The national postal service is replacing the fixed sorters in its parcel centres with battery-driven floor robots. We invite tenders for a driverless parcel sorting robot that takes parcels from infeed conveyors to chutes.

1. We need 300 robots a year. The price aim is EUR 18,000 each, tooling included.
2. A robot carries 100 kg: two parcels of up to 700 x 400 mm and 50 kg each, bound for different chutes, or one of 950 x 700 mm. Packets can be as thin as 10 mm.
3. It takes parcels on and hands them over by itself, at 0.8 m/s or more. Infeeds and chutes stand 540 mm above the floor, on both sides of the aisles and across their ends.
4. At a crossing it changes its direction of travel by a quarter turn within 3 s. Robot and load stay within 1,400 x 1,100 mm meanwhile.
5. It travels at 1.8 m/s or more and stops from full speed, fully laden, within 2 m. The floor is dry sealed concrete (friction 0.5) with hollows of up to 10 mm.
6. It weighs no more than 260 kg empty, because some halls are on mezzanines.
7. It works 3 h on a charge and uses our present docks. These are 250 mm high and have three sprung 6 mm pins, one above another at 14 mm pitch, with the middle one 132 mm above the floor. The pins reach out 40 mm. Robots may arrive 25 mm off line.
8. It finds its way by the code labels on our floors and takes orders over Wi-Fi.
9. The floor is fenced, and staff enter to clear faults. EN ISO 3691-4 applies. Staff can stop a robot by hand from either end. Without power it stays braked, yet one person can move a dead robot with 150 N.
10. Wheels, battery and wearing parts are changed on site with hand tools and a jack. Bearings, motors and drive belts must be obtainable from more than one maker.

The designer's answer:

**A top that keeps its heading**

Two parcels for different chutes must leave separately. One wide belt would throw both off together, and a tilting tray can't draw a parcel on. I therefore put two belts side by side, running across the robot, each with its own servo. A 400 mm parcel gets a 485 mm belt, and a 700 mm one gets rollers 750 mm apart. The 100 mm between the belts is bridged 1 mm below their surface, so a 950 mm parcel can lie across both. It has 1,088 mm between the light strips on the end guards.

That makes a deck of 1,170 x 832 mm. Its diagonal is 1,436 mm, so a robot that turns as one body breaks the 1,100 mm limit. Four wheels with slanted rollers could drive sideways, but each needs its own drive and must stay pressed to an uneven floor. I let the chassis turn under the deck instead. It is a 950 mm circle with two flats, 982 mm over the bumpers.

The deck rides on a four-point ball slewing ring with 132 teeth of module 3. A 22-tooth pinion and a 20:1 reducer give 120:1, so a 1.27 N·m servo delivers 1.27 x 120 x 0.88 = 134 N·m. I run it at 60 N·m and 90 degrees/s. A slip ring in the open centre carries power, CAN and the stop channels. A cable loop would have to be unwound.

**Grip on a hollow floor**

Laden, the robot weighs 335 kg. A stop at 2 m/s² takes 670 N, or 33.5 N·m at each 200 mm wheel. At a friction of 0.5, each tyre needs 670 N of load to pass that on.

Wheels fixed to a frame with four casters would hang over a hollow. Wheels pressed down by springs alone need the full 670 N at the bottom of the hollow, and the empty robot carries that force too. I hang each drive wheel on a rocker that also carries a front caster. The pivot lies midway, 150 mm from each, so the two share whatever load the chassis puts there, and grip grows with the payload. I estimate 740 N on each tyre laden and 780 N in a stop. The friction used is then 670 / (2 x 780) = 0.43, less what rolling drag takes. A spring presses with only 130 N (3.2 N/mm over 40 mm). The rocker's 3 degrees allow a 12 mm hollow.

Each wheel has a 750 W servo on a 14.3:1 hub reducer: 2.4 x 14.3 x 0.92 = 31.6 N·m at 210 rpm, or 2.2 m/s. The drive is rated at 25 N·m and peaks at 45, which covers the stop. The reducer takes 75 N·m at its peak, and its output bearings carry the wheel. The tyre is polyurethane, moulded onto a turned aluminium hub with grooves that lock it.

**Frame and skin without expensive tools**

At 300 a year and this price, casting tools for a frame don't pay. The chassis is laser-cut S235 on a 6 mm base plate, with tabs that locate the parts for welding. Four turned posts carry a 10 mm swivel plate. Outriggers take the front posts' load to the rocker pivots.

The upper skin is vacuum-formed ABS, 3 mm thick with 1 degree of draft. Its two halves are identical, so one tool makes both. Rolled aluminium bands close the round ends, where the bumpers sit.

**Moving 50 kg at 540 mm**

I size the drive for 3 m/s², twice what the belts are set to. Drawing 50 kg on then takes 150 N, plus about 150 N of friction on the bed. At a 36.5 mm radius that is 11 N·m. A 400 W servo with a 12:1 reducer gives 1.27 x 12 x 0.9 = 13.7 N·m at 250 rpm. A toothed belt brings this to the roller, because the motor has to lie below it. V-guides under both edges keep the conveyor belt in line, since I don't trust roller crowns alone on a short belt that reverses.

The modules' side plates are 10 mm aluminium. All four weigh about 8 kg. In steel they would weigh 24 kg, and the extra 16 kg would use up most of the 25 kg I have in hand. The photo-eyes look 7 mm above the belt, so they see a 10 mm packet.

**Supply, stopping and cables**

The pack holds 50.4 V x 38.5 Ah = 1.94 kWh. A separate safety controller reads the stop buttons, bumpers, obstacle sensors and wheel encoders. It has the drives ramp down, then cuts torque and lets the spring brakes close. A socket at the rear takes 24 V from a hand-held pack to release them.

I choose infrared obstacle sensors over laser scanners for the price. The fence makes that choice possible, and the risk assessment must confirm it. Staff do enter, so if the sensors can miss a person anywhere across the deck's 1,170 mm, scanners must replace them, at a higher price. Long cables are tied to two bars under the swivel plate, with slack loops to the rockers.

**Building and servicing it**

The welded frame gets its rockers, casters and electrics first, then the swivel unit, battery and wheels. The deck frame follows, then the skin. The belt modules are built on a bench and lowered in, and guards and panels close the deck.

A wheel comes off outward once the side rail, shell half and side rim are removed. The battery slides out at the rear after the bumper, band and charge bracket. Belt tension is set from outside with a hexagon key. A new belt is more work, because the module has to come out.

**Check against the tender**

1. Price: not costed. Makers' prices and the tooling must be summed before release. The single shell tool, laser-cut frame and infrared sensors serve it.
2. Load and parcels: met. The worst case is 100 kg centred over the end rollers, its centre of mass 200 mm above the belt, and drawn on at 3 m/s². About the rear casters, which stand only 190 mm from the middle when they trail inward, it tips with 981 N x 0.185 m + 300 N x 0.74 m = 404 N·m, against 2,305 N x 0.19 m = 438 N·m from the robot's weight. A taller load must be drawn on more gently. 8% in hand is too little, so I set the belts to start every load, and stop one that is leaving, at 1.5 m/s² at most: 181 N·m + 150 N x 0.74 m = 292 N·m. Anything flatter than 7 mm passes unseen.
3. Handover: the height is met at 540 mm, and so is the speed at about 0.96 m/s (250 rpm at 36.5 mm, the middle of the belt's thickness). At 1.5 m/s² a parcel reaches it after 0.31 m, before its middle has gone the 0.375 m to the end roller. At an aisle's end it is missed in one case. With the deck turned, 100 kg over the chassis front leaves an estimated 55 N on each rear caster, or 110 N x 0.465 m = 51 N·m of reserve about the rocker pivots, and even at 1.5 m/s² drawing it on takes 150 N x 0.68 m = 102 N·m. Above 50 kg the chassis therefore turns first, so that the load passes over its side, where check 2 leaves 438 - 292 = 146 N·m in hand. With the deck turned, the bumpers also stand 75 mm beyond its edge. At a station that is closed below, the chassis has no room to turn and must drive up side-on. Where the aisle's end is too narrow for that, the handover is missed. This stays open: the rocker pivots must move forward, or the buyer must confirm that there is room at every such station, and that answer isn't in yet.
4. Quarter turn: 1,238 x 982 mm, met. The time is 1 s at 90 degrees/s plus the ramps, and is to be tested with the casters swinging round.
5. Speed: met, 2.18 m/s, where the drives are limited. From there a stop takes 0.55 m in 0.25 s of response and 1.19 m of ramp, 1.74 m in all. Grip is to be tested, because I estimate that at 2 m/s² a reverse stop with 50 kg on the rear belt would need 0.47 of the 0.5. In reverse I therefore hold it to 1.8 m/s and a ramp of 1.5 m/s²: 0.45 m + 1.08 m = 1.53 m, at a friction of 0.47 x 0.75 = 0.35. A stop on the spring brakes alone is missed: with a load on the front belt, it pitches the chassis onto the rockers' rubber stops. Weaker brakes, no harsher than the ramp, have to be worked out. Set for 285 kg x 2 m/s² = 570 N, they slow the full 335 kg at only 1.7 m/s², which takes 0.55 m + 1.40 m = 1.95 m, so their spread and closing time must still be checked against the 2 m. Hollows: met, 12 mm. One of 10 mm turns the rocker by 10/300 + 5/465 = 0.044 rad, or 2.5 of its 3 degrees. The spring then loses about 40 N, so the grip test must include a stop in one.
6. Mass: met, 235 kg of the 260 kg allowed. The switch edges of check 9 come on top, and the first robot is to be weighed with them.
7. Running time: to be tested. The pack allows a mean of 647 W over 3 h. Docking: met sideways, with 36 mm of clear contact strip each side of the middle for 25 mm plus half a pin. The dock's 250 mm pass under the deck at 340 mm, and its pins reach 40 mm where the bumper takes up 22 mm: both met. In height, a 6 mm pin has only 2 mm to spare each way on a 10 mm strip, which is to be tested with worn wheels. With the rear casters in a 10 mm hollow it is missed, because the strips sink about 10 x 619/465 = 13 mm. Either the charge block gets a mount that finds the pins' height, or the buyer must show that the floor at the docks is level enough.
8. Floor codes and Wi-Fi: provided by a camera in the middle of the base plate and two antennas under the plastic shell; to be tested in the halls.
9. Stop buttons at both ends and spring brakes: met. Protection of staff at the deck's ends: missed. The bumpers lie 94 mm behind the end guards, so a tall obstacle meets a guard first. Each guard needs a switch edge across its full width, with its travel worked out from the speed allowed near staff. Its signal also needs a way through the slip ring, whose 12 small ways are all taken. With the deck turned, its ends reach out past the bumpers on both sides, where only the obstacle sensors protect staff. The model that follows has neither this edge nor the weaker brakes. Both of them, the proof that the sensors miss nobody, the costing, and the open points on aisle ends (check 3) and docking height (check 7) hold up its release. Conformity and the push force, which I estimate at 100 N, are to be tested.
10. Service: met with hand tools and a jack, though a belt change is slow, and the module weighs nearly 30 kg, so two people must lift it. The 6004 bearings and HTD belts are standard sizes. For the slewing ring, the 400 W servos, and the wheel servos with their safety encoders, a second maker is still to be confirmed.

design.py (build123d, millimetres) builds the pieces and their assembly, and ends with product, the parts list, where each made piece names the folder of its shop programs. Its other words: bodies: what moves as one, the first standing still; joins: how the copies of a body hold; joints: a tree, each at 0 in the pose drawn; stops: copies that meet at the end of a range; couples: gears, screws, belts and cables; rolls: how it runs on the floor; springs: their two ends; cables: drawn only; order: each copy with the way it comes from, and how far; show: about six seconds of the product at work; along: threaded on before the wire is fixed; carries: the load of its use; yearly: how many are made in a year; spec: the ratings, loads, sizes and flows of such a product; drives: what moves each axis; tools: tool points with their payload. Part 1 of 4:

FILE: design.py
"""Twin-belt parcel sorting robot, 100 kg class. X runs across it, Y along it (front at -Y), Z up."""
from functools import cache
from math import acos, atan, cos, degrees, hypot, pi, radians, sin, sqrt, tan

from build123d import *


LENGTH, WIDTH, HEIGHT, BELT_TOP = 1170, 832, 590, 540

# Chassis skin: a circle cut by two flats
CHASSIS_R, CHASSIS_W, CORNER_R = 475, 351, 32
SKIRT_Z, BUMPER_H, BUMPER_T, CARRIER_T = 68, 26, 16, 7
CARRIER_BACK, CARRIER_WALL, CARRIER_MOUTH, BARB = 2, 1.5, 20, 0.7  # the rail that a bumper snaps into
BAND_TOP, BAND_END, BAND_CORNER, SEAM = 226, 265, 15, 1
SHOULDER_Z, SHOULDER_R, CROWN_X, CROWN_R, SHELL_TOP = 286, 36, 335, 200, 328
SKIN_T, NECK_R = 3, 196
DRAFT = 1  # the shell's walls lean in to leave the forming tool
SCREW_Z = SKIRT_Z + BUMPER_H / 2
RAIL_L, RAIL_T = 616, 6
SHELL_SCREW_Y, SHELL_HOLE, BAND_SCREW_Y = 110, 7.5, 287
SHELL_SLOT, CUSHION_D, CUSHION_T = 11, 18, 3  # each half slides onto two rubber grommets
BUMPER_ARC, BUMPER_SCREWS, BUMPER_LEAD = 46, (-40, -20, 20, 40), -26  # degrees from the middle
LIGHT_AT, LIGHT_ARC, LIGHT_Z, LIGHT_H = 30.5, 23, 220, 12
WINDOW_ARC, WINDOW_Z = 19.5, 178
WINDOW_T, WINDOW_LAP, WINDOW_DROP = 2, 1.5, 12  # it overlaps the band by degrees at its sides and mm below
LENS_BACK, LENS_RIBS, LAMP_L, LAMP_W, LAMP_PITCH, PCB_T = 446, 43, 200, 12, 190, 1.6
CHARGE_ARC, CHARGE_Z, CHARGE_H, RELEASE_AT = 14, 132, 48, 14  # charge port and brake release socket in the rear band
ISOLATOR_AT, ISOLATOR_R, ISOLATOR_Z, ISOLATOR_CUP = 34, 448, 162, 52  # the battery isolator's key lies sunk behind the rear band

# Welded frame
BASE_Z, BASE_T, RIM_T = 34, 6, 3
FLOOR_Z = BASE_Z + BASE_T
TAB_PLAY, SHIM = 0.5, 0.5  # round a welded tab; the middle of a set of shims from 0.1 to 1
WELL_X, WELL_L, ROCKER_SLOT = 223, 190, 24  # the wells pass the hub screws' heads by 4, and are open to the sides, so that a wheel is drawn off its hub
WELL_CORNER = 2  # the wells' corners, which a hand meets when a wheel is changed
RIM_END, RIM_FOOT, RIM_SCREW = 220, 25, (333, 150)  # beside the wheels the rim is screwed on
BATTERY_WAY = 30  # degrees of the rear rim that are left out for the battery
MOTOR_WELL = (100, 80)  # the swivel servo drops through it, off its reducer
POST_X, POST_Y, POST_D, POST_THREAD, SPIGOT_D = 135, 185, 30, 24, 16
WEB_T, WEB_END, WEB_TOP, WEB_TABS, TAB_L = 5, 445, 230, (235, 405), 30
WEB_HOLE_Y, WEB_HOLE_Z = (218, 290, 362), (130, 176)  # M4 for the electrics
CASTER_X, CASTER_Y, CASTER_H, CASTER_WELL = 215, 315, 100, 140  # the rear casters stand under shelves of the frame
CASTER_D, CASTER_TRAIL, CASTER_PITCH = 75, 25, 60
SHELF_T, SHELF_W, SHELF_OUT = 6, 90, 295
OUTRIGGER_T, OUTRIGGER_H, OUTRIGGER_TAB, OUTRIGGER_NOTCH = 10, 90, 180, (28, 20)  # from a front post to a rocker's lugs; the notch's width and depth

# Wheel drives
WHEEL_D, WHEEL_W, TRACK, TYRE_T, WHEEL_RATIO = 200, 60, 580, 8, 14.3
AXLE_Z = WHEEL_D / 2
TYRE_KEY, TYRE_KEY_Z = (4, 2), (9, 23, 37, 51)  # grooves in the hub's knurled rim: width and depth, places
HUB_PILOT, HUB_FLANGE_D, HUB_FLANGE_T, HUB_CIRCLE = 96, 128, 13, 114.5  # the reducer's mounting face
HUB_FACE, HUB_NOSE, WHEEL_CIRCLE, WHEEL_WEB, WHEEL_GAP = 35, 64, 82, 12, 14  # its output
ROCKER_T, PIVOT_Y, PIVOT_Z, SPRING_Y, ROCKER_SWING = 12, -150, 60, 145, 3  # a low pivot, so that braking lifts the wheel little
FRONT_CASTER_Y, CASTER_PAD, ARM_Z = -300, 80, 67  # a rocker's arm passes over the outrigger and carries a front caster
FLANGE_X = TRACK / 2 - WHEEL_W / 2 - WHEEL_GAP
ROCKER_X = FLANGE_X + ROCKER_T / 2
BOSS_D, BOSS_L, BUSH_D, BUSH_L, BUSH_FLANGE, PIN_D, LUG_T, LUG_R = 36, 64, 24, 18, 2, 20, 12, 22
LUG_GAP = BOSS_L + 2 * BUSH_FLANGE + 0.4  # the lugs are welded on a gauge of this length
SHOE_Z, SHOE_T, SHOE_HOLE, SHOE_RECESS, SHOE_FORK, PAD_T = 77, 12, 16, 3, 22, 6
SPRING_D, SPRING_WIRE, SPRING_COILS, SPRING_FITTED, SPRING_FREE = 34, 3.2, 11, 100, 140  # 130 N as fitted
SPRING_Z = SHOE_Z + SHOE_T - SHOE_RECESS
SEAT_T, SEAT_BORE, SEAT_SPIGOT = 8, 10.5, 78
ANCHOR_D, ANCHOR_H = 22, 4  # the spring bolt's tapped boss
LOCK_NUT_H, PAD_WASHER = 8.4, (10.5, 30, 2.5)  # an ISO 7093 washer on the lock nut backs the droop pad's whole face
PAD_WASHER_Z = FLOOR_Z + ANCHOR_H + LOCK_NUT_H
PAD_BORE, BUMP_PAD_D, DROOP_PAD_D = 9.8, 22, PAD_WASHER[1]

# Servos (frame size, length, pilot, screw circle) and 60 mm planetary reducers
WHEEL_MOTOR, SWIVEL_MOTOR, BELT_MOTOR = (80, 145, 70, 90), (60, 145, 50, 70), (60, 110, 50, 70)
MOTOR_FLANGE, SHAFT_D, GLAND_H = 8, 14, 14
SWIVEL_REDUCER, SWIVEL_RATIO, BELT_REDUCER, BELT_RATIO = 85, 20, 85, 12  # length and ratio
GEAR_PILOT, GEAR_CIRCLE, GEAR_SHOULDER, GEAR_W = 50, 70, 12, 25
KEY_W, KEY_L, KEY_DEPTH, KEYWAY_DEPTH, KEY_AT, WASHER_T = 5, 18, 3, 2.3, 12, 2  # DIN 6885 A

# Swivel
PLATE_Z, PLATE_T, PLATE_R, TONGUE = 280, 10, 195, (196, 120)  # the tongue carries the reducer
PLATE_TOP = PLATE_Z + PLATE_T
MODULE, RING_TEETH, PINION_TEETH, BACKLASH = 3, 132, 22, 0.15
PINION_Y = -MODULE * (RING_TEETH + PINION_TEETH) / 2
RING_BORE, RACE_D, RING_D, RING_H, RING_LIFT, RING_FACE = 260, 320, 380, 35, 5, 20
INNER_CIRCLE, OUTER_CIRCLE, RING_SCREWS, DOWEL_D, DOWEL_PLAY = 286, 352, 8, 8, 0.2
DOWEL_FIT, DOWEL_SLOT = 0.03, 2  # the inner ring has one round dowel hole, and one that is so much longer along the radius
SPACER_X, SPACER_Y, SHELL_SPACER_L = 150, 160, 30
HOME_Y, FLAG_D, FLAG_L, HOME_GAP = -108, 16, 17, 2  # the home switch stands inside the ring and looks up at a flag
SLIP_D, SLIP_L, SLIP_CIRCLE, SLIP_PITCH, SLIP_TOP, SLIP_FLANGE = 56, 75, 68, 36, 49, 10
HARNESS_BAR, HARNESS_X, HARNESS_Y, HARNESS_SPACER_L = (320, 20, 5), 150, 85, 35

# Deck
DECK_Z, GUARD_T, GUARD_CLIP, SLOPE = 340, 35, 45, 32  # the guard's edges lean GUARD_CLIP and SLOPE from upright
ROLLER_X, ROLLER_D, BELT_T, BELT_W = 375, 70, 3, 485
GUIDE_W, GUIDE_TIP, GUIDE_H, GUIDE_Y = 6, 3, 4, 237.5  # a K6 V-guide under each edge of a belt
ROLLER_L = 2 * (GUIDE_Y - GUIDE_W / 2 - 1.5)  # rollers and bed run between the guides
ROLLER_Z = BELT_TOP - BELT_T - ROLLER_D / 2
TIP_R, NOSE_R = WIDTH / 2 - ROLLER_X, 37
DECK_END = LENGTH / 2 - GUARD_T
STRIP_GAP, SIDE_T = 70, 10
BELT_Y = (DECK_END + STRIP_GAP / 2) / 2
SIDE_Y = DECK_END - SIDE_T - BELT_Y  # from a belt's middle to its side plates
PANEL_T, PANEL_TOP, PANEL_SCREW_Y, PANEL_SCREW_DOWN = 1.5, 462, 535, 60
PANEL_LIP = 16  # stands square to the belt, 3 below it, and leaves no wedge to be drawn into
BUTTON_X, BUTTON_Z, EYE_X, GLOW_L, GLOW_Z = 28, 384, 308, 590, 580
BACK_T, STRIP_T, BED_T, GLOW_T, GLOW_SEAT, GLOW_LEAD, GLOW_PITCH = 2, 2, 2, 6, 3.5, -16, 530
EYE, BEAM_UP = (16, 24, 46), 7
PEG_X, PEG_Z, PEG_HEAD, PEG_D, KEYHOLE = 195, 23, 13, 8, 12  # a guard hangs by two keyholes on DIN 923 screws
LOCK_X, LOCK_HOLE, TAB_W, TAB_REACH = 240, 7.5, 30, 28  # and is screwed to the deck floor by two tabs
RIB_X, RIB, EYE_LEAD = 175, (3, 246, 30), (240, 429)  # inside the guards
PAN_T, PAN_W, FLANGE_SCREW = 3, 636, (300, 510)
PAN_TOP = DECK_Z + PAN_T
TUBE, TUBE_WALL, TUBE_X, TUBE_L = 40, 2, 115, 2 * DECK_END - 2
BULKHEAD_T, BULKHEAD_W, BULKHEAD_TOP, MOUNT_X, MOUNT_Z = 3, 380, 455, 165, (400, 440)
END_MOUNT_X, DRIVER_HOLE = 140, 12  # an outer plate's screws, and the holes that let a driver through to the inner plate's
MOUNT_HOLE, MODULE_SHIM, FOOT_LEAD = 9, 3, 2  # a module stands on the tubes and its screws float; shims from 0.5 to 5 close the gap; its feet are chamfered
BULKHEAD_TAB_X = 163  # tabs in the deck floor set the bulkheads' places
WAY_W, WAY_Z = 130, (357, 440)  # the cable way through bulkheads and guards
BAR_W, BAR_H, BAR_X, BAR_SCREW_Z, BED_SCREW_Y = 20, 30, 303, (9, 23), 150
BAR_R, BAR_THREAD, BAR_REBATE = 2.5, 14, 4
BARS = [k * BAR_X / 2 for k in range(-2, 3)]
BAR_Z = ROLLER_D / 2 - BED_T - BAR_H / 2
BEARER_X, BEARER_PITCH = (50, 220), 16
BEARER_Z = NOSE_R - STRIP_T - BAR_W / 2
ROLLER_WALL, PLUG_D, PLUG_L, PLUG_SINK, CROWN_L, CROWN_DROP = 3, 65, 16, 3, 100, 0.5
PLUG_Y = ROLLER_L / 2 - PLUG_SINK
BEARING = (20, 27, 42, 12)  # 6004, sealed, with C3 clearance: bore, inner ring, outside, width
BEARING_FIT = 0.01  # the ring that turns is so tight; the one that stands still slides
HOUSING_D, HOUSING_L, HOUSING_PILOT, HOUSING_CIRCLE, SEAT_LIP = 58, 15.5, 36, 50, 30  # of the drive rollers' bearings
SEAT_FLOAT = 0.4  # end play behind each outer ring, so that the cross bars' length never loads the bearings
STUB_D, STUB_THREAD, AXLE_D, AXLE_END_D = 16, 11, 25, 16
TAKE_OUT, TAKE_IN = 12, 20  # an idler moves out by 1.4% of the belt's length, and in until the guides pass over the rollers
STUD_OUT, STUD_L, STUD_SEAT, TENSION_X, TENSION_PITCH, TENSION_LUG = 9, 50, 6, -336, 26, (20, 40, 16)
KEY_HOLE = 7  # lets a hexagon key in to each tension stud while the belt runs
HTD, MOTOR_TEETH, ROLLER_TEETH, HTD_LENGTH, HTD_W, PULLEY_W = 8, 22, 22, 480, 30, 38
HTD_CENTRES = (HTD_LENGTH - HTD * (MOTOR_TEETH + ROLLER_TEETH) / 2) / 2
MOTOR_Z = -82  # below the rollers
MOTOR_X = ROLLER_X - round(sqrt(HTD_CENTRES**2 - MOTOR_Z**2))
PARCEL, PARCEL_Y, PARCEL_TURN = (370, 230, 210), 295, 9

# Electrics
BATTERY, BATTERY_Y, BATTERY_PITCH, BATTERY_FOOT = (224, 280, 175), 250, (180, 300), 4
SAFETY_X, SAFETY_Y, SAFETY_PITCH = 152, -108, 110
DRIVE_PITCH, DRIVE_TOP, DECK_DRIVE_Y, IO_Y, IO_PITCH = 144, 38, 340, -330, 136
CAMERA_Z, CAMERA_WELL, CAMERA_FEET, CAMERA_PITCH, BRACKET_T = 102, 90, (50, 132), 70, 2
POST_FACE, SENSOR_Z, SENSOR_PITCH, SENSOR_PLUGS, BRACKET_FEET = 438, 201, 126, 24, (90, 420)
CHANNEL, CHANNEL_T, CHANNEL_TAB_X = (170, 24), 4, 45  # the charge bracket
CHANNEL_FOOT, CHANNEL_TOE, CHANNEL_FEET = (182, 52), 24, (148, 13)  # its foot; the toe and its screws lie outside its face
BLOCK, BLOCK_PITCH, BLOCK_THREAD, CONTACT, CONTACT_PITCH, CONTACT_SCREWS = (110, 44, 30), 44, 15, (96, 10, 3), 14, 80
TERMINAL_D, TERMINAL_L, TERMINAL_SPIGOT, TERMINAL_THREAD, TERMINAL_HOLE = 9, 44, 4, 12, 9.5  # a post behind each contact
RING_LUG_T, RING_LUG_L, RING_LUG_BARREL = 1.5, 22, 8
ISOLATOR, ISOLATOR_PITCH, ISOLATOR_T, ISOLATOR_FEET = (66, 66, 40), 52, 3, (44, 53)  # its bracket's screws: pitch, and place behind its face
ANTENNA_X, ANTENNA_Y, ANTENNA_Z, ANTENNA_STUD = 300, 285, 255, 12  # under the plastic shoulder, front right and rear left
MAST_W, MAST_T, MAST_Y, MAST_FEET = 40, 3, 230, (22, 208)  # an antenna's bracket
TRAY_Y, TRAY_Z, TRAY_L, TRAY_T, STANDOFF_L = -338, 110, 134, 2, 12
BOARD, BOARD_X, BOARD_PITCH, COMPUTER_X, COMPUTER_PITCH = (120, 100), -62, (110, 90), 70, 110
BUS_Y, BUS_PITCH, RESISTOR_Y, RESISTOR_PITCH = -125, 180, -340, 180
BOARD_PLUGS = {  # keyed sockets on the control board
    "supply": (-44, 42), "deck": (-28, 42), "battery": (-8, 42), "safety": (10, 42), "wheel drive": (29, 42), "computer": (44, 42),
    "rear left lamp": (-50, 30), "rear right lamp": (-38, 30), "release": (-18, 30), "rear sensor": (14, 30),
    "left lamp": (-44, -42), "swivel drive": (-29, -42), "home": (-1, -42), "sensor": (20, -42), "right lamp": (40, -42),
}

LEAD_IN = 0.4  # chamfer on bores
EDGE_BREAK = 0.4  # cut edges that a hand meets are chamfered by so much before coating
PITCH = {3: 0.5, 4: 0.7, 5: 0.8, 6: 1, 8: 1.25, 10: 1.5}
CLEAR = {3: 3.4, 4: 4.5, 5: 5.5, 6: 6.6, 8: 9, 10: 11}
THICK_WASHER = {5: (5.3, 15, 2), 6: (6.4, 17, 3)}  # DIN 7349
GROMMET = (6.4, 9.5, 12)  # bore, hole in the sheet, head
CLINCH = {3: (4.2, 6.3, 1.5), 4: (5.4, 7.9, 2), 5: (6.4, 8.7, 2), 6: (8.7, 11, 4)}  # shank, body, height
UP, DOWN = (Align.CENTER, Align.CENTER, Align.MIN), (Align.CENTER, Align.CENTER, Align.MAX)
CUT, FLIP, BOTH = Mode.SUBTRACT, Rot(180, 0, 0), (-1, 1)


# ---------------------------------------------------------------- features that many pieces share
def grid(dx, dy):
    """The corners of a rectangle, or the ends of a line, about the origin."""
    return [(x, y) for x in sorted({-dx / 2, dx / 2}) for y in sorted({-dy / 2, dy / 2})]


def circle(d, count, start=0):
    return [(d / 2 * cos(a), d / 2 * sin(a)) for a in (radians(start + 360 * k / count) for k in range(count))]


def facing(origin, normal, x_dir=None):
    return Plane(origin=origin, z_dir=normal, x_dir=x_dir).location


def at(points, z):
    return [Pos(x, y, z) for x, y in points]


def under(points, z):
    return [p * FLIP for p in at(points, z)]


def drill(places, d, depth):
    """Holes that run down the -Z of each place."""
    with Locations(*places):
        Cylinder(d / 2, depth, align=DOWN, mode=CUT)


def tap(places, d, depth):
    """Blind threads, drilled three pitches deeper."""
    drill(places, d, depth)
    drill(places, d - PITCH[d], depth + 3 * PITCH[d])


def countersink(places, d, depth):
    """Through holes for ISO 10642 heads."""
    drill(places, CLEAR[d], depth)
    with Locations(*places):
        Cone(d / 2, 1.12 * d, 0.62 * d, align=DOWN, mode=CUT)


def lead_in(places, d):
    """The chamfer at the mouth of a bore."""
    with Locations(*places):
        Cone(d / 2 - LEAD_IN, d / 2 + LEAD_IN, 2 * LEAD_IN, align=DOWN, mode=CUT)


def both_faces(t):
    return [Pos(0, 0, t / 2), Pos(0, 0, -t / 2) * FLIP]


def spun(*points):
    """Half a section of (radius, z) points, to revolve about Z."""
    with BuildSketch(Plane.XZ) as section:
        Polygon(*points, align=None)
    return section.sketch


def folded(points, t, radius, plane=Plane.XZ):
    """The section of a folded sheet: one face follows the points, and the metal lies to their left."""
    face = [Vector(p) for p in points]
    left = [Vector(0, 0, 1).cross(b - a).normalized() for a, b in zip(face, face[1:])]
    back = [p + (a + b) * (t / (1 + a.dot(b))) for p, a, b in zip(face, [left[0], *left], [*left, left[-1]])]
    with BuildSketch(plane) as section:
        Polygon(*face, *back[::-1], align=None)
        for k in range(1, len(face) - 1):
            outer, inner = (face[k], back[k]) if left[k - 1].cross(left[k]).Z > 0 else (back[k], face[k])
            fillet(section.vertices().sort_by_distance(inner)[0], radius)
            fillet(section.vertices().sort_by_distance(outer)[0], radius + t)
    return section.sketch


def plan(inset):
    """The chassis seen from above."""
    with BuildSketch() as outline:
        Circle(CHASSIS_R - inset)
        Rectangle(2 * (CHASSIS_W - inset), 3 * CHASSIS_R, mode=Mode.INTERSECT)
        fillet(outline.vertices(), CORNER_R - inset)
    return outline.sketch


def sector(inner, outer, middle, arc, z=0):
    """A piece of a ring, centred so many degrees from +Y."""
    with BuildSketch(Plane.XY.offset(z)) as face:
        with BuildLine():
            a, b = (CenterArc((0, 0), r, 90 + middle - arc / 2, arc) for r in (inner, outer))
            Line(a @ 0, b @ 0)
            Line(a @ 1, b @ 1)
        make_face()
    return face.sketch


def radial(angle, r, z):
    """A place on the round end of the chassis, looking outward."""
    return Rot(0, 0, angle) * facing((0, r, z), (0, 1, 0), (-1, 0, 0))


def round_wheels(*wheels):
    """The outline that a taut band takes round two circles (x, y, radius)."""
    (xa, ya, ra), (xb, yb, rb) = wheels
    a, b = Vector(xa, ya), Vector(xb, yb)
    way = (b - a).normalized()
    up, down = (way.rotate(Axis.Z, s * degrees(acos((ra - rb) / (b - a).length))) for s in (1, -1))
    with BuildSketch() as face:
        with BuildLine():
            ThreePointArc(a + up * ra, a - way * ra, a + down * ra)
            Line(a + down * ra, b + down * rb)
            ThreePointArc(b + down * rb, b + way * rb, b + up * rb)
            Line(b + up * rb, a + up * ra)
        make_face()
    return face.sketch


def spur(teeth):
    """An involute wheel of 20 degrees with a tooth on +X."""
    r, angle = MODULE * teeth / 2, radians(20)
    base, tip, root = r * cos(angle), r + MODULE, r - 1.25 * MODULE
    start = max(base + 0.1, root + 0.3 * MODULE)
    involute = lambda a: tan(a) - a
    half = lambda q: (pi * MODULE / 2 - BACKLASH) / (2 * r) + involute(angle) - involute(acos(base / q))
    foot = min(half(start) + 0.25 * MODULE / root, 0.9 * pi / teeth)
    spot = lambda q, a: (q * cos(a), q * sin(a))
    with BuildLine() as tooth:
        for s in BOTH:
            flank = ThreePointArc(*[spot(q, s * half(q)) for q in (tip, r, start)])
            TangentArc(flank @ 1, spot(root, s * foot), tangent=flank % 1)
        ThreePointArc(spot(tip, -half(tip)), spot(tip, 0), spot(tip, half(tip)))
        Line(spot(root, foot), spot(root, 2 * pi / teeth - foot))
    return Face(Wire([edge.rotate(Axis.Z, 360 * k / teeth) for k in range(teeth) for edge in tooth.edges()]))


def keyway(d, length):
    """DIN 6885 keyway in a hub of that bore, on +X."""
    Box(d / 2 + KEYWAY_DEPTH, KEY_W, length, align=(Align.MIN, Align.CENTER, Align.MIN), mode=CUT)


def key_seat(d, z):
    """The floor of a key seat in a shaft, on +X."""
    return facing((d / 2 - KEY_DEPTH, 0, z), (1, 0, 0), (0, 0, 1))


def cut_key_seat(d, z):
    with BuildSketch(key_seat(d, z)) as slot:
        SlotOverall(KEY_L, KEY_W)
    extrude(slot.sketch, KEY_W, mode=CUT)


def sockets(places, d=12, height=8):
    """Plug sockets or terminals that stand on a unit."""
    with Locations(*places):
        Cylinder(d / 2, height, align=UP)


# ---------------------------------------------------------------- welded frame
POSTS = grid(2 * POST_X, 2 * POST_Y)
CASTER_SPOTS = [(s * x, y) for s in BOTH for x, y in ((ROCKER_X, FRONT_CASTER_Y), (CASTER_X, CASTER_Y))]
SHELVES = [Pos(s * CASTER_X, CASTER_Y, CASTER_H) * Rot(0, 0, turn) for s, turn in zip(BOTH, (180, 0))]
LUG_X = [s * (ROCKER_X + e * (LUG_GAP + LUG_T) / 2) for s in BOTH for e in BOTH]
ANCHORS = [(s * ROCKER_X, SPRING_Y) for s in BOTH]
BATTERY_HOLES = [(x, BATTERY_Y + y) for x, y in grid(*BATTERY_PITCH)]
BRACKET_HOLES = [(x, -BRACKET_FEET[1]) for x, _ in grid(BRACKET_FEET[0], 0)]
CHANNEL_HOLES = [(x, POST_FACE + CHANNEL_FEET[1]) for x, _ in grid(CHANNEL_FEET[0], 0)]
MAST_HOLES = [(x - s * ANTENNA_X, s * MAST_FEET[1]) for s in BOTH for x, _ in grid(MAST_FEET[0], 0)]
ISOLATOR_FOOT = Rot(0, 0, ISOLATOR_AT) * Pos(0, ISOLATOR_R, CASTER_H + SHELF_T)
ISOLATOR_HOLES = [(x, -ISOLATOR_FEET[1]) for x, _ in grid(ISOLATOR_FEET[0], 0)]
SHELF_HOLES = [SHELVES[0].inverse() * ISOLATOR_FOOT * p for p in at(ISOLATOR_HOLES, 0)]
BUS_HOLES = [(x, BUS_Y) for x, _ in grid(BUS_PITCH, 0)]
RESISTOR_HOLES = [(x, RESISTOR_Y) for x, _ in grid(RESISTOR_PITCH, 0)]
SAFETY_HOLES = [(SAFETY_X, SAFETY_Y + y) for _, y in grid(0, SAFETY_PITCH)]
RIM_FEET = grid(2 * RIM_SCREW[0], 2 * RIM_SCREW[1])


def make_base_plate():
    with BuildPart() as plate:
        with BuildSketch() as outline:
            add(plan(SKIN_T))
            Circle(CAMERA_WELL / 2, mode=CUT)
            with Locations(*CASTER_SPOTS):
                Circle(CASTER_WELL / 2, mode=CUT)
            with Locations(*grid(2 * CHASSIS_W, 0)):  # wells for wheel and reducer
                RectangleRounded(2 * (CHASSIS_W - WELL_X), WELL_L, 10, mode=CUT)
            with Locations(*[(s * ROCKER_X, PIVOT_Y / 2) for s in BOTH]):
                SlotCenterToCenter(ROCKER_SLOT - PIVOT_Y, ROCKER_SLOT, rotation=90, mode=CUT)
            fillet(outline.vertices().filter_by(lambda v: abs(abs(v.Y) - WELL_L / 2) < 0.01 and abs(v.X) > ROCKER_X - ROCKER_SLOT / 2 - 1), WELL_CORNER)
            with Locations((-GLAND_H / 2, PINION_Y)):
                RectangleRounded(*MOTOR_WELL, 10, mode=CUT)
            with Locations(*POSTS, *ANCHORS):
                Circle((SPIGOT_D + TAB_PLAY) / 2, mode=CUT)
            with Locations(*[p for y in WEB_TABS for p in grid(2 * POST_X, 2 * y)]):
                Rectangle(WEB_T + TAB_PLAY, TAB_L + TAB_PLAY, mode=CUT)
            with Locations(*[(x, PIVOT_Y) for x in LUG_X]):
                Rectangle(LUG_T + TAB_PLAY, TAB_L + TAB_PLAY, mode=CUT)
            with Locations(*[(s * OUTRIGGER_TAB, -POST_Y) for s in BOTH]):
                Rectangle(TAB_L + TAB_PLAY, OUTRIGGER_T + TAB_PLAY, mode=CUT)
        extrude(amount=BASE_T)
        drill(at(BATTERY_HOLES + CHANNEL_HOLES, BASE_T), 6, BASE_T)
        drill(at(BRACKET_HOLES + MAST_HOLES + grid(*CAMERA_FEET) + RIM_FEET, BASE_T), 5, BASE_T)
        drill(at(BUS_HOLES + RESISTOR_HOLES + SAFETY_HOLES, BASE_T), 4, BASE_T)
    return plate.part


def skirt_screws(r, z):
    """Where a band is screwed to the rim: under the bumper's rail on the round end, and under the side rails on the flats."""
    x = r - CHASSIS_R + CHASSIS_W
    return [radial(a, r, z) for a in BUMPER_SCREWS] + [facing((s * x, BAND_SCREW_Y, z), (s, 0, 0)) for s in BOTH]


def rim_holes(r, z, side=0):
    """The places of a welded rim's nuts, and of the bumper's lead; with a side, only those on it."""
    return [[p for p in places if p.position.X * side >= 0] for places in (skirt_screws(r, z), [radial(BUMPER_LEAD, r, z)])]


RIM_H = SKIRT_Z + BUMPER_H - FLOOR_Z


def welded_rim(side):
    """Round one end of the chassis; with a side, only what lies on that side of the battery's way."""
    nuts, grommet = rim_holes(CHASSIS_R - SKIN_T + 1, SCREW_Z - FLOOR_Z, side)
    with BuildPart() as rim:
        with BuildSketch():
            add(plan(SKIN_T))
            add(plan(SKIN_T + RIM_T), mode=CUT)
            split(bisect_by=Plane.XZ.offset(-RIM_END), keep=Keep.BOTTOM)
            if side:
                split(bisect_by=Plane((0, 0, 0), z_dir=(side, -tan(radians(BATTERY_WAY / 2)), 0)))
        extrude(amount=RIM_H)
        drill(nuts, CLINCH[5][0], RIM_T + 2)
        if grommet:
            drill(grommet, GROMMET[1], RIM_T + 2)
    return rim.part


def make_frame_rim():
    return welded_rim(0)


def make_left_rim():
    return welded_rim(-1)


def make_right_rim():
    return welded_rim(1)


def rail_holes(x, z):
    """Where a side rail's middle screws pass the shell and the side rim."""
    return [facing((x, s * SHELL_SCREW_Y, z), (1, 0, 0)) for s in BOTH]


def make_side_rim():
    """Bridges a wheel's well, and comes off to let the wheel out."""
    x = CHASSIS_W - SKIN_T
    with BuildPart() as rim:
        extrude(folded([(x - RIM_FOOT, 0), (x, 0), (x, RIM_H)], RIM_T, RIM_T), RIM_END - 1, both=True)
        drill(rail_holes(x, SCREW_Z - FLOOR_Z), CLINCH[5][0], RIM_T)
        drill(at([p for p in RIM_FEET if p[0] > 0], RIM_T), CLEAR[5], RIM_T)
    return rim.part


def make_post():
    r, spigot, top = POST_D / 2, SPIGOT_D / 2, PLATE_Z - FLOOR_Z
    with BuildPart() as post:
        revolve(spun((0, 1 - BASE_T), (spigot - 0.5, 1 - BASE_T), (spigot, 1.5 - BASE_T), (spigot, 0), (r, 0), (r, top - 1), (r - 1, top), (0, top)))
        tap([Pos(0, 0, top)], 10, POST_THREAD)
    return post.part


def make_spring_anchor():
    r, spigot = ANCHOR_D / 2, SPIGOT_D / 2
    with BuildPart() as anchor:
        revolve(spun((5, -BASE_T), (spigot - 0.5, -BASE_T), (spigot, 0.5 - BASE_T), (spigot, 0), (r, 0), (r, ANCHOR_H), (5, ANCHOR_H)))
    return anchor.part


def make_web():
    """X runs along the robot from its middle, Y up from the base plate."""
    start, top = POST_Y + POST_D / 2, WEB_TOP - FLOOR_Z
    with BuildPart() as web:
        with BuildSketch():
            Polygon((start, 0), (WEB_END, 0), (WEB_END, top - 100), (WEB_END - 60, top), (start, top), align=None)
            with Locations(*[(y, 0) for y in WEB_TABS]):
                Rectangle(TAB_L, 2 * (BASE_T - 1))
        extrude(amount=WEB_T / 2, both=True)
        drill(at([(y, z - FLOOR_Z) for y in WEB_HOLE_Y for z in WEB_HOLE_Z], WEB_T / 2), 4, WEB_T)
    return web.part


def make_caster_shelf():
    out = SHELF_OUT - CASTER_X
    with BuildPart() as shelf:
        extrude(folded([(out, FLOOR_Z - CASTER_H), (out, SHELF_T), (POST_X + WEB_T / 2 - CASTER_X, SHELF_T)], SHELF_T, 8), SHELF_W / 2, both=True)
        drill(at(grid(CASTER_PITCH, CASTER_PITCH), SHELF_T), 6, SHELF_T)
        drill(SHELF_HOLES, 5, SHELF_T)  # the left shelf carries the isolator
    return shelf.part


def make_outrigger():
    """Takes a front post's load out to both lugs of a rocker. X runs across the robot from its middle, Y up from the base plate."""
    start, top = POST_X + POST_D / 2, PIVOT_Z + LUG_R - FLOOR_Z
    inner, outer = (ROCKER_X + s * (LUG_GAP / 2 + LUG_T) for s in BOTH)
    with BuildPart() as outrigger:
        with BuildSketch():
            Polygon((start, 0), (outer, 0), (outer, top), (inner, top), (start + OUTRIGGER_T, OUTRIGGER_H), (start, OUTRIGGER_H), align=None)
            with Locations((OUTRIGGER_TAB, 0)):
                Rectangle(TAB_L, 2 * (BASE_T - 1))
            with Locations((ROCKER_X, top)):
                RectangleRounded(OUTRIGGER_NOTCH[0], 2 * OUTRIGGER_NOTCH[1], 5, mode=CUT)
        extrude(amount=OUTRIGGER_T / 2, both=True)
    return outrigger.part


def make_pivot_lug():
    """Its upright front edge is welded to the outrigger."""
    foot, reach = FLOOR_Z - PIVOT_Z, POST_Y - OUTRIGGER_T / 2 + PIVOT_Y
    with BuildPart() as lug:
        with BuildSketch() as outline:
            Polygon((-reach, foot), (reach, foot), (reach, LUG_R), (-reach, LUG_R), align=None)
            fillet(outline.vertices().sort_by_distance((reach, LUG_R))[0], LUG_R)
            with Locations((0, foot)):
                Rectangle(TAB_L, 2 * (BASE_T - 1))
            Circle(PIN_D / 2, mode=CUT)
        extrude(amount=LUG_T / 2, both=True)
        lead_in(both_faces(LUG_T), PIN_D)
        drill([facing((0, LUG_R, 0), (0, 1, 0))], 6, LUG_R)
    return lug.part


# ---------------------------------------------------------------- rockers and wheels
PIVOT = (PIVOT_Y, PIVOT_Z - AXLE_Z)


def make_rocker():
    """A swing beam: the drive wheel lies behind its pivot and a caster ahead of it. About the wheel's axis; X runs along the robot, Y up."""
    shoe, eye = SHOE_Z + SHOE_T / 2 - AXLE_Z, HUB_FLANGE_D / 2 + 4
    pad, arm = CASTER_H + SHELF_T - AXLE_Z, ARM_Z - AXLE_Z
    tip, heel = FRONT_CASTER_Y - CASTER_PAD / 2 + 6, FRONT_CASTER_Y + CASTER_PAD / 2 + 8
    with BuildPart() as rocker:
        with BuildSketch():
            add(round_wheels((0, 0, eye), (*PIVOT, BOSS_D / 2 + 8)))
            Polygon((30, -58), (SPRING_Y - SHOE_FORK, shoe - 12), (SPRING_Y - SHOE_FORK, shoe + 14), (40, 50), align=None)
            Polygon((PIVOT_Y, arm), (-50, 42), (tip, pad + 12), (tip, pad), (heel, pad), (-POST_Y - OUTRIGGER_T, arm), align=None)
            with Locations((FRONT_CASTER_Y, pad)):
                Rectangle(TAB_L, 2 * (SHELF_T - 1))
            Circle(HUB_PILOT / 2, mode=CUT)
            with Locations(PIVOT):
                Circle(BOSS_D / 2, mode=CUT)
        extrude(amount=ROCKER_T / 2, both=True)
        lead_in(both_faces(ROCKER_T), HUB_PILOT)
        drill(at(circle(HUB_CIRCLE, 4), ROCKER_T / 2), 6, ROCKER_T)
    return rocker.part


def make_caster_pad():
    with BuildPart() as pad:
        with BuildSketch():
            RectangleRounded(CASTER_PAD, CASTER_PAD, 8)
            Rectangle(ROCKER_T + TAB_PLAY, TAB_L + TAB_PLAY, mode=CUT)
        extrude(amount=SHELF_T)
        drill(at(grid(CASTER_PITCH, CASTER_PITCH), SHELF_T), 6, SHELF_T)
    return pad.part


def make_pivot_boss():
    r, bore, end = BOSS_D / 2 - 0.05, BUSH_D / 2, BOSS_L / 2
    half = [(bore, end - 0.5), (bore + 0.5, end), (r - 1, end), (r, end - 1)]
    with BuildPart() as boss:
        revolve(spun(*half, *[(x, -z) for x, z in half[::-1]]))
    return boss.part


def make_pivot_pin():
    r, end = PIN_D / 2 - 0.025, LUG_GAP + 2 * LUG_T + 2
    with BuildPart() as pin:
        revolve(spun((0, -5), (12, -5), (12.5, -4.5), (12.5, 0), (r, 0), (r, end - 1), (r - 1, end), (0, end)))
    return pin.part


def make_spring_shoe():
    with BuildPart() as shoe:
        with BuildSketch():
            with Locations((0, -6)):
                RectangleRounded(48, 60, 6)
            with Locations((0, -SHOE_FORK - 10)):  # fork for the rocker's tail
                Rectangle(ROCKER_T + TAB_PLAY, 20, mode=CUT)
            Circle(SHOE_HOLE / 2, mode=CUT)
        extrude(amount=SHOE_T)
        drill([Pos(0, 0, SHOE_T)], SPRING_D + 1, SHOE_RECESS)
        lead_in([Pos(0, 0, SHOE_T)], SPRING_D + 1)
    return shoe.part


def make_spring():
    with BuildPart() as spring:
        Cylinder(SPRING_D / 2, SPRING_FITTED, align=UP)
        Cylinder(SPRING_D / 2 - SPRING_WIRE, SPRING_FITTED, align=UP, mode=CUT)
    return spring.part


def make_spring_seat():
    """Its spigot guides the spring and carries the bump pad."""
    bore, guide = SEAT_BORE / 2, SPRING_D / 2 - SPRING_WIRE - 1.5
    with BuildPart() as seat:
        revolve(spun((bore, -SEAT_SPIGOT), (guide - 1, -SEAT_SPIGOT), (guide, 1 - SEAT_SPIGOT), (guide, 0), (19, 0), (19, SEAT_T - 1), (18, SEAT_T), (bore, SEAT_T)))
    return seat.part


def tyre_keys():
    """The section of the rings by which a tyre sits in its hub's grooves."""
    r, (width, depth) = WHEEL_D / 2 - TYRE_T, TYRE_KEY
    with BuildSketch(Plane.XZ) as rings:
        with Locations(*[(r - depth / 2, z) for z in TYRE_KEY_Z]):
            Rectangle(depth, width)
    return rings.sketch


def make_wheel_hub():
    """Z runs outward from the wheel's inner face. The rim is knurled, blasted and primed for the tyre."""
    r, bore, dish, face = WHEEL_D / 2 - TYRE_T, HUB_NOSE / 2, WHEEL_D / 2 - TYRE_T - 8, HUB_FACE - WHEEL_GAP
    back = face + WHEEL_WEB
    with BuildPart() as hub:
        revolve(spun((bore, face + 0.5), (bore + 0.5, face), (dish - 4, face), (dish, face - 4), (dish, 0), (r, 0),
                     (r, WHEEL_W), (dish, WHEEL_W), (dish, back + 4), (dish - 4, back), (bore, back)))
        revolve(tyre_keys(), mode=CUT)
        drill(at(circle(WHEEL_CIRCLE, 6), back), CLEAR[5], WHEEL_WEB)
    return hub.part


def make_tyre():
    r = WHEEL_D / 2
    with BuildPart() as tyre:
        Cylinder(r, WHEEL_W, align=UP)
        fillet(tyre.edges().filter_by(GeomType.CIRCLE), 5)
        Cylinder(r - TYRE_T, WHEEL_W, align=UP, mode=CUT)
        revolve(tyre_keys())
    return tyre.part


# ---------------------------------------------------------------- swivel
SPACERS, HANGERS = grid(2 * SPACER_X, 2 * SPACER_Y), grid(2 * HARNESS_X, 2 * HARNESS_Y)
INNER_HOLES, OUTER_HOLES = circle(INNER_CIRCLE, RING_SCREWS, 22.5), circle(OUTER_CIRCLE, RING_SCREWS, 22.5)
INNER_DOWELS, OUTER_DOWELS = grid(0, INNER_CIRCLE), grid(0, OUTER_CIRCLE)
GEAR_HOLES, SLIP_HOLES = circle(GEAR_CIRCLE, 4, 45), circle(SLIP_CIRCLE, 4)
HOME = (0, HOME_Y)


def make_swivel_plate():
    with BuildPart() as plate:
        with BuildSketch():
            Circle(PLATE_R)
            for s in BOTH:  # arms to the posts and the shell's spacers
                SlotCenterToCenter(2 * hypot(POST_X, POST_Y), 74, rotation=s * degrees(atan(POST_Y / POST_X)))
            with Locations((0, PINION_Y + 20)):
                RectangleRounded(*TONGUE, 16)
            for middle in range(45, 360, 90):
                add(sector(48, RING_BORE / 2 - 6, middle, 62), mode=CUT)
            Circle(SLIP_D / 2 + 0.2, mode=CUT)
            with Locations(HOME):
                Circle(6.25, mode=CUT)
            with Locations((0, PINION_Y)):
                Circle(GEAR_PILOT / 2, mode=CUT)
        extrude(amount=PLATE_T)
        lead_in(under([(0, PINION_Y)], 0), GEAR_PILOT)
        drill(at(POSTS, PLATE_T), CLEAR[10], PLATE_T)
        drill(at(INNER_HOLES, PLATE_T), 8, PLATE_T)
        drill(at(INNER_DOWELS, PLATE_T), DOWEL_D - 0.02, PLATE_T)
        drill(at(SPACERS + HANGERS, PLATE_T), 5, PLATE_T)
        drill(at(SLIP_HOLES, PLATE_T), 4, PLATE_T)
        countersink(at([(x, PINION_Y + y) for x, y in GEAR_HOLES], PLATE_T), 5, PLATE_T)
    return plate.part


def make_harness_bar():
    """Hangs under the swivel plate. The long cables and the rockers' loops are tied to it."""
    with BuildPart() as bar:
        Box(*HARNESS_BAR, align=UP)
        drill(at(grid(2 * HARNESS_X, 0), HARNESS_BAR[2]), CLEAR[5], HARNESS_BAR[2])
    return bar.part


def make_pinion():
    with BuildPart() as pinion:
        extrude(spur(PINION_TEETH), GEAR_W, dir=(0, 0, 1))
        drill([Pos(0, 0, GEAR_W)], SHAFT_D, GEAR_W)
        chamfer(pinion.edges().filter_by(GeomType.CIRCLE).filter_by(lambda e: e.is_closed), LEAD_IN)
        keyway(SHAFT_D, GEAR_W)
    return pinion.part


# ---------------------------------------------------------------- chassis skin
def hull(inset, foot=SKIRT_Z):
    """The body of the chassis: a domed drum whose flats cut an arch into its shoulder."""
    lean = lambda z: inset + (z - SKIRT_Z - BUMPER_H) * tan(radians(DRAFT))
    fall = atan((SHELL_TOP - SHOULDER_Z) / (CHASSIS_R - CROWN_X))
    crown = CROWN_X - inset * tan(fall / 2)
    edge = CHASSIS_R - lean(SHOULDER_Z)
    with BuildPart() as body:
        with BuildSketch(Plane.XZ) as section:
            Polygon((0, foot), (CHASSIS_R - lean(foot), foot), (edge, SHELL_TOP - inset - (edge - crown) * tan(fall)), (crown, SHELL_TOP - inset), (0, SHELL_TOP - inset), align=None)
            fillet(section.vertices().sort_by_distance((CROWN_X, SHELL_TOP))[0], CROWN_R - inset)
            fillet(section.vertices().sort_by_distance((CHASSIS_R, SHOULDER_Z))[0], SHOULDER_R - inset)
        revolve()
        with BuildSketch(Plane.XZ):
            Polygon(*[(s * (CHASSIS_W - lean(z)), z) for s, z in ((1, 0), (1, DECK_Z), (-1, DECK_Z), (-1, 0))], align=None)
        extrude(amount=LENGTH, both=True, mode=Mode.INTERSECT)
        flats = body.faces().filter_by(GeomType.PLANE).filter_by(lambda f: abs(f.normal_at().X) > 0.9)
        fillet([e for f in flats for e in f.edges() if e.center().Z > foot + 1], CORNER_R - inset)
    return body.part


def band_outline(grow):
    """A dark band seen from the side."""
    with BuildSketch(Plane.YZ) as outline:
        with Locations((BAND_END - grow, BAND_TOP + grow)):
            RectangleRounded(CHASSIS_R, BAND_TOP + 50, BAND_CORNER + grow, align=(Align.MIN, Align.MAX))
    return outline.sketch


def make_shell():
    """The right half; the left one is the same piece."""
    with BuildPart() as shell:
        add(hull(0))
        add(hull(SKIN_T, SKIRT_Z - 5), mode=CUT)
        split(bisect_by=Plane.YZ.offset(SEAM / 2))
        split(bisect_by=Plane.YZ.offset(CHASSIS_W), keep=Keep.BOTTOM)  # an upright land under the side rail
        for notch in (band_outline(SEAM), mirror(band_outline(SEAM), Plane.XZ, mode=Mode.PRIVATE)):
            extrude(notch, WIDTH, both=True, mode=CUT)
        drill([Pos(0, 0, DECK_Z)], 2 * NECK_R, 30)
        with BuildSketch(Plane.XY.offset(SHELL_TOP)):  # open to the neck, so that no screw under the deck need come out
            with Locations(*grid(0, 2 * SPACER_Y)):
                SlotCenterToCenter(2 * (SPACER_X + 1), SHELL_SLOT)
        extrude(amount=-SKIN_T, mode=CUT)
        drill(rail_holes(CHASSIS_W, SCREW_Z), SHELL_HOLE, SKIN_T)
    return shell.part


def band(rear):
    with BuildPart() as sheet:
        with BuildSketch(Plane.XY.offset(SKIRT_Z)):
            add(plan(0))
            add(plan(SKIN_T), mode=CUT)
        extrude(amount=BAND_TOP - SKIRT_Z)
        extrude(band_outline(0), WIDTH, both=True, mode=Mode.INTERSECT)
        wall = (CHASSIS_R - 10, CHASSIS_R + 10)
        extrude(sector(*wall, 0, WINDOW_ARC, WINDOW_Z), BAND_TOP, dir=(0, 0, 1), mode=CUT)
        for s in BOTH:
            extrude(sector(*wall, s * LIGHT_AT, LIGHT_ARC, LIGHT_Z - LIGHT_H / 2), BAND_TOP, dir=(0, 0, 1), mode=CUT)
        if rear:
            extrude(sector(*wall, 0, CHARGE_ARC, CHARGE_Z), CHARGE_H / 2, both=True, mode=CUT)
            drill([radial(RELEASE_AT, CHASSIS_R + 1, CHARGE_Z)], 8.2, SKIN_T + 2)
            drill([radial(ISOLATOR_AT, CHASSIS_R + 1, ISOLATOR_Z)], ISOLATOR_CUP, SKIN_T + 3)
            extrude(sector(CHASSIS_R - SKIN_T, CHASSIS_R, 0, BATTERY_WAY + 2, BASE_Z), SKIRT_Z - BASE_Z, dir=(0, 0, 1))  # closes the battery's way
        drill(skirt_screws(CHASSIS_R + 1, SCREW_Z), CLEAR[6], SKIN_T + 2)
        drill([radial(BUMPER_LEAD, CHASSIS_R + 1, SCREW_Z)], GROMMET[1] + 1, SKIN_T + 2)
    return sheet.part


def make_front_band():
    return band(rear=False)


def make_rear_band():
    return band(rear=True)


def make_sensor_window():
    """Bonded behind the band's notch."""
    r = CHASSIS_R - SKIN_T
    with BuildPart() as window:
        extrude(sector(r - WINDOW_T, r, 0, WINDOW_ARC + 2 * WINDOW_LAP), BAND_TOP - WINDOW_Z + WINDOW_DROP, dir=(0, 0, 1))
    return window.part


def make_light_lens():
    """A light guide: its face fills the band's notch, its shoulders are bonded behind it, its two feet carry the lamp board."""
    with BuildPart() as lens:
        with BuildSketch():
            Circle(CHASSIS_R + 1)
            Rectangle(2 * (CHASSIS_R - SKIN_T) * sin(radians(LIGHT_ARC / 2)) - 1, 3 * CHASSIS_R, mode=Mode.INTERSECT)
            add(sector(LENS_BACK - 20, CHASSIS_R - SKIN_T, 0, LIGHT_ARC + 6))
            split(bisect_by=Plane.XZ.offset(-LENS_BACK), keep=Keep.BOTTOM)
            with Locations((0, LENS_BACK)):
                RectangleRounded(LAMP_PITCH - 12, 12, 2, mode=CUT)
            with Locations(*[(x, LENS_BACK + 4) for x, _ in grid(LENS_RIBS, 0)]):  # ribs back the board beside its plug
                Rectangle(4, 8)
        extrude(amount=LIGHT_H / 2, both=True)
        tap([facing((x, LENS_BACK, 0), (0, -1, 0)) for x, _ in grid(LAMP_PITCH, 0)], 3, 8)
    return lens.part


def make_lamp_board():
    with BuildPart() as board:
        Box(LAMP_L, LAMP_W, PCB_T, align=UP)
        drill(at(grid(LAMP_PITCH, 0), PCB_T), 3.2, PCB_T)
    return board.part


RAIL_SCREW_Y = [s * y for s in BOTH for y in (SHELL_SCREW_Y, BAND_SCREW_Y)]


def make_side_rail():
    with BuildPart() as rail:
        with BuildSketch(Plane.XZ):  # the ends slope, so that they catch nothing
            Trapezoid(RAIL_L, RAIL_T, 45, align=(Align.CENTER, Align.MIN))
        extrude(amount=BUMPER_H / 2, both=True)
        countersink(at([(y, 0) for y in RAIL_SCREW_Y], RAIL_T), 5, RAIL_T)
    return rail.part

# ---------------------------------------------------------------- brackets and boards in the chassis
def make_camera_bracket():
    top, leg, toe = CAMERA_Z - FLOOR_Z, CAMERA_WELL / 2 + 5, CAMERA_FEET[1] / 2 + 12
    hat = [(-toe, 0), (-leg, 0), (-leg, top - BRACKET_T), (leg, top - BRACKET_T), (leg, 0), (toe, 0)]
    with BuildPart() as bracket:
        extrude(folded(hat, BRACKET_T, BRACKET_T, Plane.YZ), 40, both=True)
        drill([Pos(0, 0, top)], 54, BRACKET_T)
        drill(at(grid(0, CAMERA_PITCH), top), CLINCH[4][0], BRACKET_T)
        drill(at(grid(*CAMERA_FEET), BRACKET_T), CLEAR[5], BRACKET_T)
    return bracket.part


def on_upright(points, z, y=0):
    """Places on the outer face of the sensor bracket or the charge bracket."""
    return [facing((x, y, z - FLOOR_Z + up), (0, 1, 0), (-1, 0, 0)) for x, up in points]


def plug_window():
    """Lets an obstacle sensor's two plugs through its bracket."""
    with BuildSketch(*on_upright([(0, 0)], SENSOR_Z)) as window:
        SlotCenterToCenter(SENSOR_PLUGS, 16)
    return window.sketch


def make_sensor_bracket():
    """At the front; about the foot of its outer face."""
    foot = BRACKET_FEET[1] - POST_FACE
    with BuildPart() as bracket:
        extrude(folded([(foot - 9, 0), (0, 0), (0, SENSOR_Z + 20 - FLOOR_Z)], BRACKET_T, BRACKET_T, Plane.YZ), 72, both=True)
        drill(at([(x, foot) for x, _ in grid(BRACKET_FEET[0], 0)], BRACKET_T), CLEAR[5], BRACKET_T)
        drill(on_upright(grid(SENSOR_PITCH, 0), SENSOR_Z), CLINCH[4][0], BRACKET_T)
        extrude(plug_window(), -BRACKET_T, mode=CUT)
    return bracket.part


CHANNEL_SCREWS = at([(x, y - POST_FACE) for x, y in CHANNEL_HOLES], CHANNEL_T)


def make_charge_foot():
    """The dock's push, 900 N at the most, presses its heel on the base plate and pulls on the screws in its toe."""
    with BuildPart() as foot:
        with BuildSketch():
            with Locations((0, CHANNEL_TOE - CHANNEL_FOOT[1] / 2)):
                RectangleRounded(*CHANNEL_FOOT, 6)
            with Locations(*[(s * CHANNEL_TAB_X, -CHANNEL_T / 2) for s in BOTH]):
                Rectangle(TAB_L + TAB_PLAY, CHANNEL_T + TAB_PLAY, mode=CUT)
        extrude(amount=CHANNEL_T)
        drill(CHANNEL_SCREWS, CLEAR[6], CHANNEL_T)
    return foot.part


def make_charge_bracket():
    """A channel, welded on its foot, that carries the charge block and the rear sensor. Its outer face lies on y = 0, the base plate on z = 0."""
    half, depth, t = CHANNEL[0] / 2, CHANNEL[1], CHANNEL_T
    with BuildPart() as bracket:
        extrude(folded([(half, -depth), (half, 0), (-half, 0), (-half, -depth)], t, t, Plane.XY.offset(t)), SENSOR_Z + 20 - FLOOR_Z - t, dir=(0, 0, 1))
        with Locations(*[(s * CHANNEL_TAB_X, -t / 2, t) for s in BOTH]):
            Box(TAB_L, t, t - 1, align=DOWN)
        drill(on_upright(grid(SENSOR_PITCH, 0), SENSOR_Z), 4, t)
        drill(on_upright(grid(BLOCK_PITCH, 0), CHARGE_Z), CLEAR[5], t)
        extrude(plug_window(), -t, mode=CUT)
        with BuildSketch(*on_upright([(0, 0)], CHARGE_Z)) as window:  # for the contacts' posts
            SlotCenterToCenter(2 * CONTACT_PITCH, 2 * TERMINAL_D, rotation=90)
        extrude(window.sketch, -t, mode=CUT)
    return bracket.part


def make_isolator_bracket():
    """About the foot of its outer face."""
    t, middle = ISOLATOR_T, ISOLATOR_Z - CASTER_H - SHELF_T
    half, face = ISOLATOR[0] / 2 + 2, facing((0, 0, middle), (0, 1, 0), (-1, 0, 0))
    caster_screw = ISOLATOR_FOOT.inverse() * SHELVES[0] * Pos(CASTER_PITCH / 2, -CASTER_PITCH / 2, SHELF_T + t)
    with BuildPart() as bracket:
        extrude(folded([(-ISOLATOR_FEET[1] - 9, 0), (0, 0), (0, middle + half)], t, t, Plane.YZ), half, both=True)
        drill(at(ISOLATOR_HOLES, t), CLEAR[5], t)
        drill([caster_screw], 8, t)  # clears its tip
        drill([face], ISOLATOR_CUP + 5, t)
        drill([face * p for p in at(grid(ISOLATOR_PITCH, ISOLATOR_PITCH), 0)], CLEAR[4], t)
    return bracket.part


def make_antenna_bracket():
    """Holds an antenna above the metal band, and clear of the deck's shadow. Y is measured from the robot's middle."""
    top = ANTENNA_Z - FLOOR_Z
    section = [(MAST_FEET[1] - 10, 0), (MAST_Y, 0), (MAST_Y, top - MAST_T), (ANTENNA_Y + MAST_W / 2, top - MAST_T)]
    with BuildPart() as bracket:
        extrude(folded(section, MAST_T, 4, Plane.YZ), MAST_W / 2, both=True)
        drill(at([(x, MAST_FEET[1]) for x, _ in grid(MAST_FEET[0], 0)], MAST_T), CLEAR[5], MAST_T)
        drill([Pos(0, ANTENNA_Y, top)], 12.5, MAST_T)
    return bracket.part


CONTACTS = [(0, k * CONTACT_PITCH) for k in (-1, 0, 1)]
CONTACT_HOLES = [(x, y) for _, y in CONTACTS for x, _ in grid(CONTACT_SCREWS, 0)]
GROOVE_Z = BLOCK[2] - CONTACT[2] + 1


def make_charge_block():
    with BuildPart() as block:
        Box(*BLOCK, align=UP)
        with Locations(*at(CONTACTS, GROOVE_Z)):
            Box(BLOCK[0], CONTACT[1] + 0.4, CONTACT[2], align=UP, mode=CUT)
        drill(at(CONTACTS, GROOVE_Z), TERMINAL_HOLE, GROOVE_Z)
        tap(at(CONTACT_HOLES, GROOVE_Z), 3, 9)
        tap(under(grid(BLOCK_PITCH, 0), 0), 5, BLOCK_THREAD)
    return block.part


def make_charge_contact():
    with BuildPart() as contact:
        Box(*CONTACT, align=UP)
        countersink(at(grid(CONTACT_SCREWS, 0), CONTACT[2]), 3, CONTACT[2])
        drill([Pos(0, 0, CONTACT[2])], TERMINAL_SPIGOT, CONTACT[2])
    return contact.part


def make_contact_post():
    """Its spigot is silver-soldered into a contact, before that goes into the block. A ring lug is screwed to its far end."""
    r, spigot, tip = TERMINAL_D / 2, TERMINAL_SPIGOT / 2 - 0.03, CONTACT[2] - 0.2
    with BuildPart() as post:
        revolve(spun((0, -TERMINAL_L), (r, -TERMINAL_L), (r, 0), (spigot, 0), (spigot, tip - 0.3), (spigot - 0.3, tip), (0, tip)))
        tap([Pos(0, 0, -TERMINAL_L) * FLIP], 5, TERMINAL_THREAD)
    return post.part


TRAY_HALF = POST_X - WEB_T / 2 - SHIM
BOARD_HOLES = [(BOARD_X + x, y) for x, y in grid(*BOARD_PITCH)]
COMPUTER_HOLES = [(COMPUTER_X, y) for _, y in grid(0, COMPUTER_PITCH)]
TRAY_SCREWS = [facing((s * (TRAY_HALF - TRAY_T), -y - TRAY_Y, WEB_HOLE_Z[0] - TRAY_Z), (-s, 0, 0)) for s in BOTH for y in WEB_HOLE_Y[1:]]


def make_tray():
    with BuildPart() as tray:
        extrude(folded([(-TRAY_HALF, 32), (-TRAY_HALF, 0), (TRAY_HALF, 0), (TRAY_HALF, 32)], TRAY_T, TRAY_T), TRAY_L / 2, both=True)
        drill(TRAY_SCREWS, CLEAR[4], TRAY_T)
        drill(at(BOARD_HOLES, TRAY_T), 4.2, TRAY_T)
        drill(at(COMPUTER_HOLES, TRAY_T), CLINCH[4][0], TRAY_T)
    return tray.part


def shim(pitch, d, t):
    """Takes up what welding leaves between two faces, under two screws."""
    with BuildPart() as leaf:
        with BuildSketch():
            SlotCenterToCenter(pitch, 4 * d)
        extrude(amount=t)
        drill(at(grid(pitch, 0), t), CLEAR[d], t)
    return leaf.part


def make_tray_shim():
    return shim(WEB_HOLE_Y[2] - WEB_HOLE_Y[1], 4, SHIM)


def make_module_shim():
    return shim(MOUNT_Z[1] - MOUNT_Z[0], 6, MODULE_SHIM)


def make_control_board():
    with BuildPart() as board:
        Box(*BOARD, PCB_T, align=UP)
        drill(at(grid(*BOARD_PITCH), PCB_T), 3.2, PCB_T)
    return board.part


# ---------------------------------------------------------------- deck frame
DECK_DRIVE_HOLES = [(x, DECK_DRIVE_Y) for x, _ in grid(DRIVE_PITCH, 0)]
IO_HOLES = [(x, IO_Y) for x, _ in grid(IO_PITCH, 0)]
FLANGE_HOLES = grid(2 * FLANGE_SCREW[0], 2 * FLANGE_SCREW[1])
LOCK_HOLES = grid(2 * LOCK_X, 2 * PANEL_SCREW_Y)
MOUNTS, END_MOUNTS = ([(s * x, z - ROLLER_Z) for s in BOTH for z in MOUNT_Z] for x in (MOUNT_X, END_MOUNT_X))  # from the rollers' level
BULKHEAD_Y = (BELT_Y - SIDE_Y + BULKHEAD_T / 2, BELT_Y + SIDE_Y - MODULE_SHIM - BULKHEAD_T / 2)


def cable_way():
    """The window for cables and button bodies, from the rollers' level."""
    with BuildSketch() as window:
        with Locations((0, sum(WAY_Z) / 2 - ROLLER_Z)):
            RectangleRounded(WAY_W, WAY_Z[1] - WAY_Z[0], 8)
    return window.sketch


def make_deck_floor():
    with BuildPart() as floor:
        with BuildSketch():
            RectangleRounded(PAN_W, TUBE_L, 3)
            with Locations(*[p for y in BULKHEAD_Y for p in grid(2 * BULKHEAD_TAB_X, 2 * y)]):
                Rectangle(TAB_L + TAB_PLAY, BULKHEAD_T + TAB_PLAY, mode=CUT)
        extrude(amount=PAN_T)
        drill([Pos(0, 0, PAN_T)], 24, PAN_T)
        drill(at(OUTER_HOLES, PAN_T), CLEAR[8], PAN_T)
        drill(at(OUTER_DOWELS, PAN_T), DOWEL_D + DOWEL_PLAY, PAN_T)
        drill(at(grid(SLIP_PITCH, 0), PAN_T), 8, PAN_T)  # two screw heads on the slip ring's rotor stand loose in these and turn it
        drill(at([HOME], PAN_T), FLAG_D / 2, PAN_T)  # the home flag is plug-welded here
        drill(at(LOCK_HOLES, PAN_T), LOCK_HOLE, PAN_T)
        drill(at(FLANGE_HOLES, PAN_T), CLEAR[6], PAN_T)
        drill(at(DECK_DRIVE_HOLES + IO_HOLES, PAN_T), CLINCH[4][0], PAN_T)
    return floor.part


def make_home_flag():
    """Hangs under the deck floor, which lies more than three times the switch's range behind it."""
    with BuildPart() as flag:
        Cylinder(FLAG_D / 2, FLAG_L, align=DOWN)
    return flag.part


def make_deck_tube():
    with BuildPart() as tube:
        with BuildSketch():
            RectangleRounded(TUBE, TUBE, 2 * TUBE_WALL)
            RectangleRounded(TUBE - 2 * TUBE_WALL, TUBE - 2 * TUBE_WALL, TUBE_WALL, mode=CUT)
        extrude(amount=TUBE_L / 2, both=True)
    return tube.part
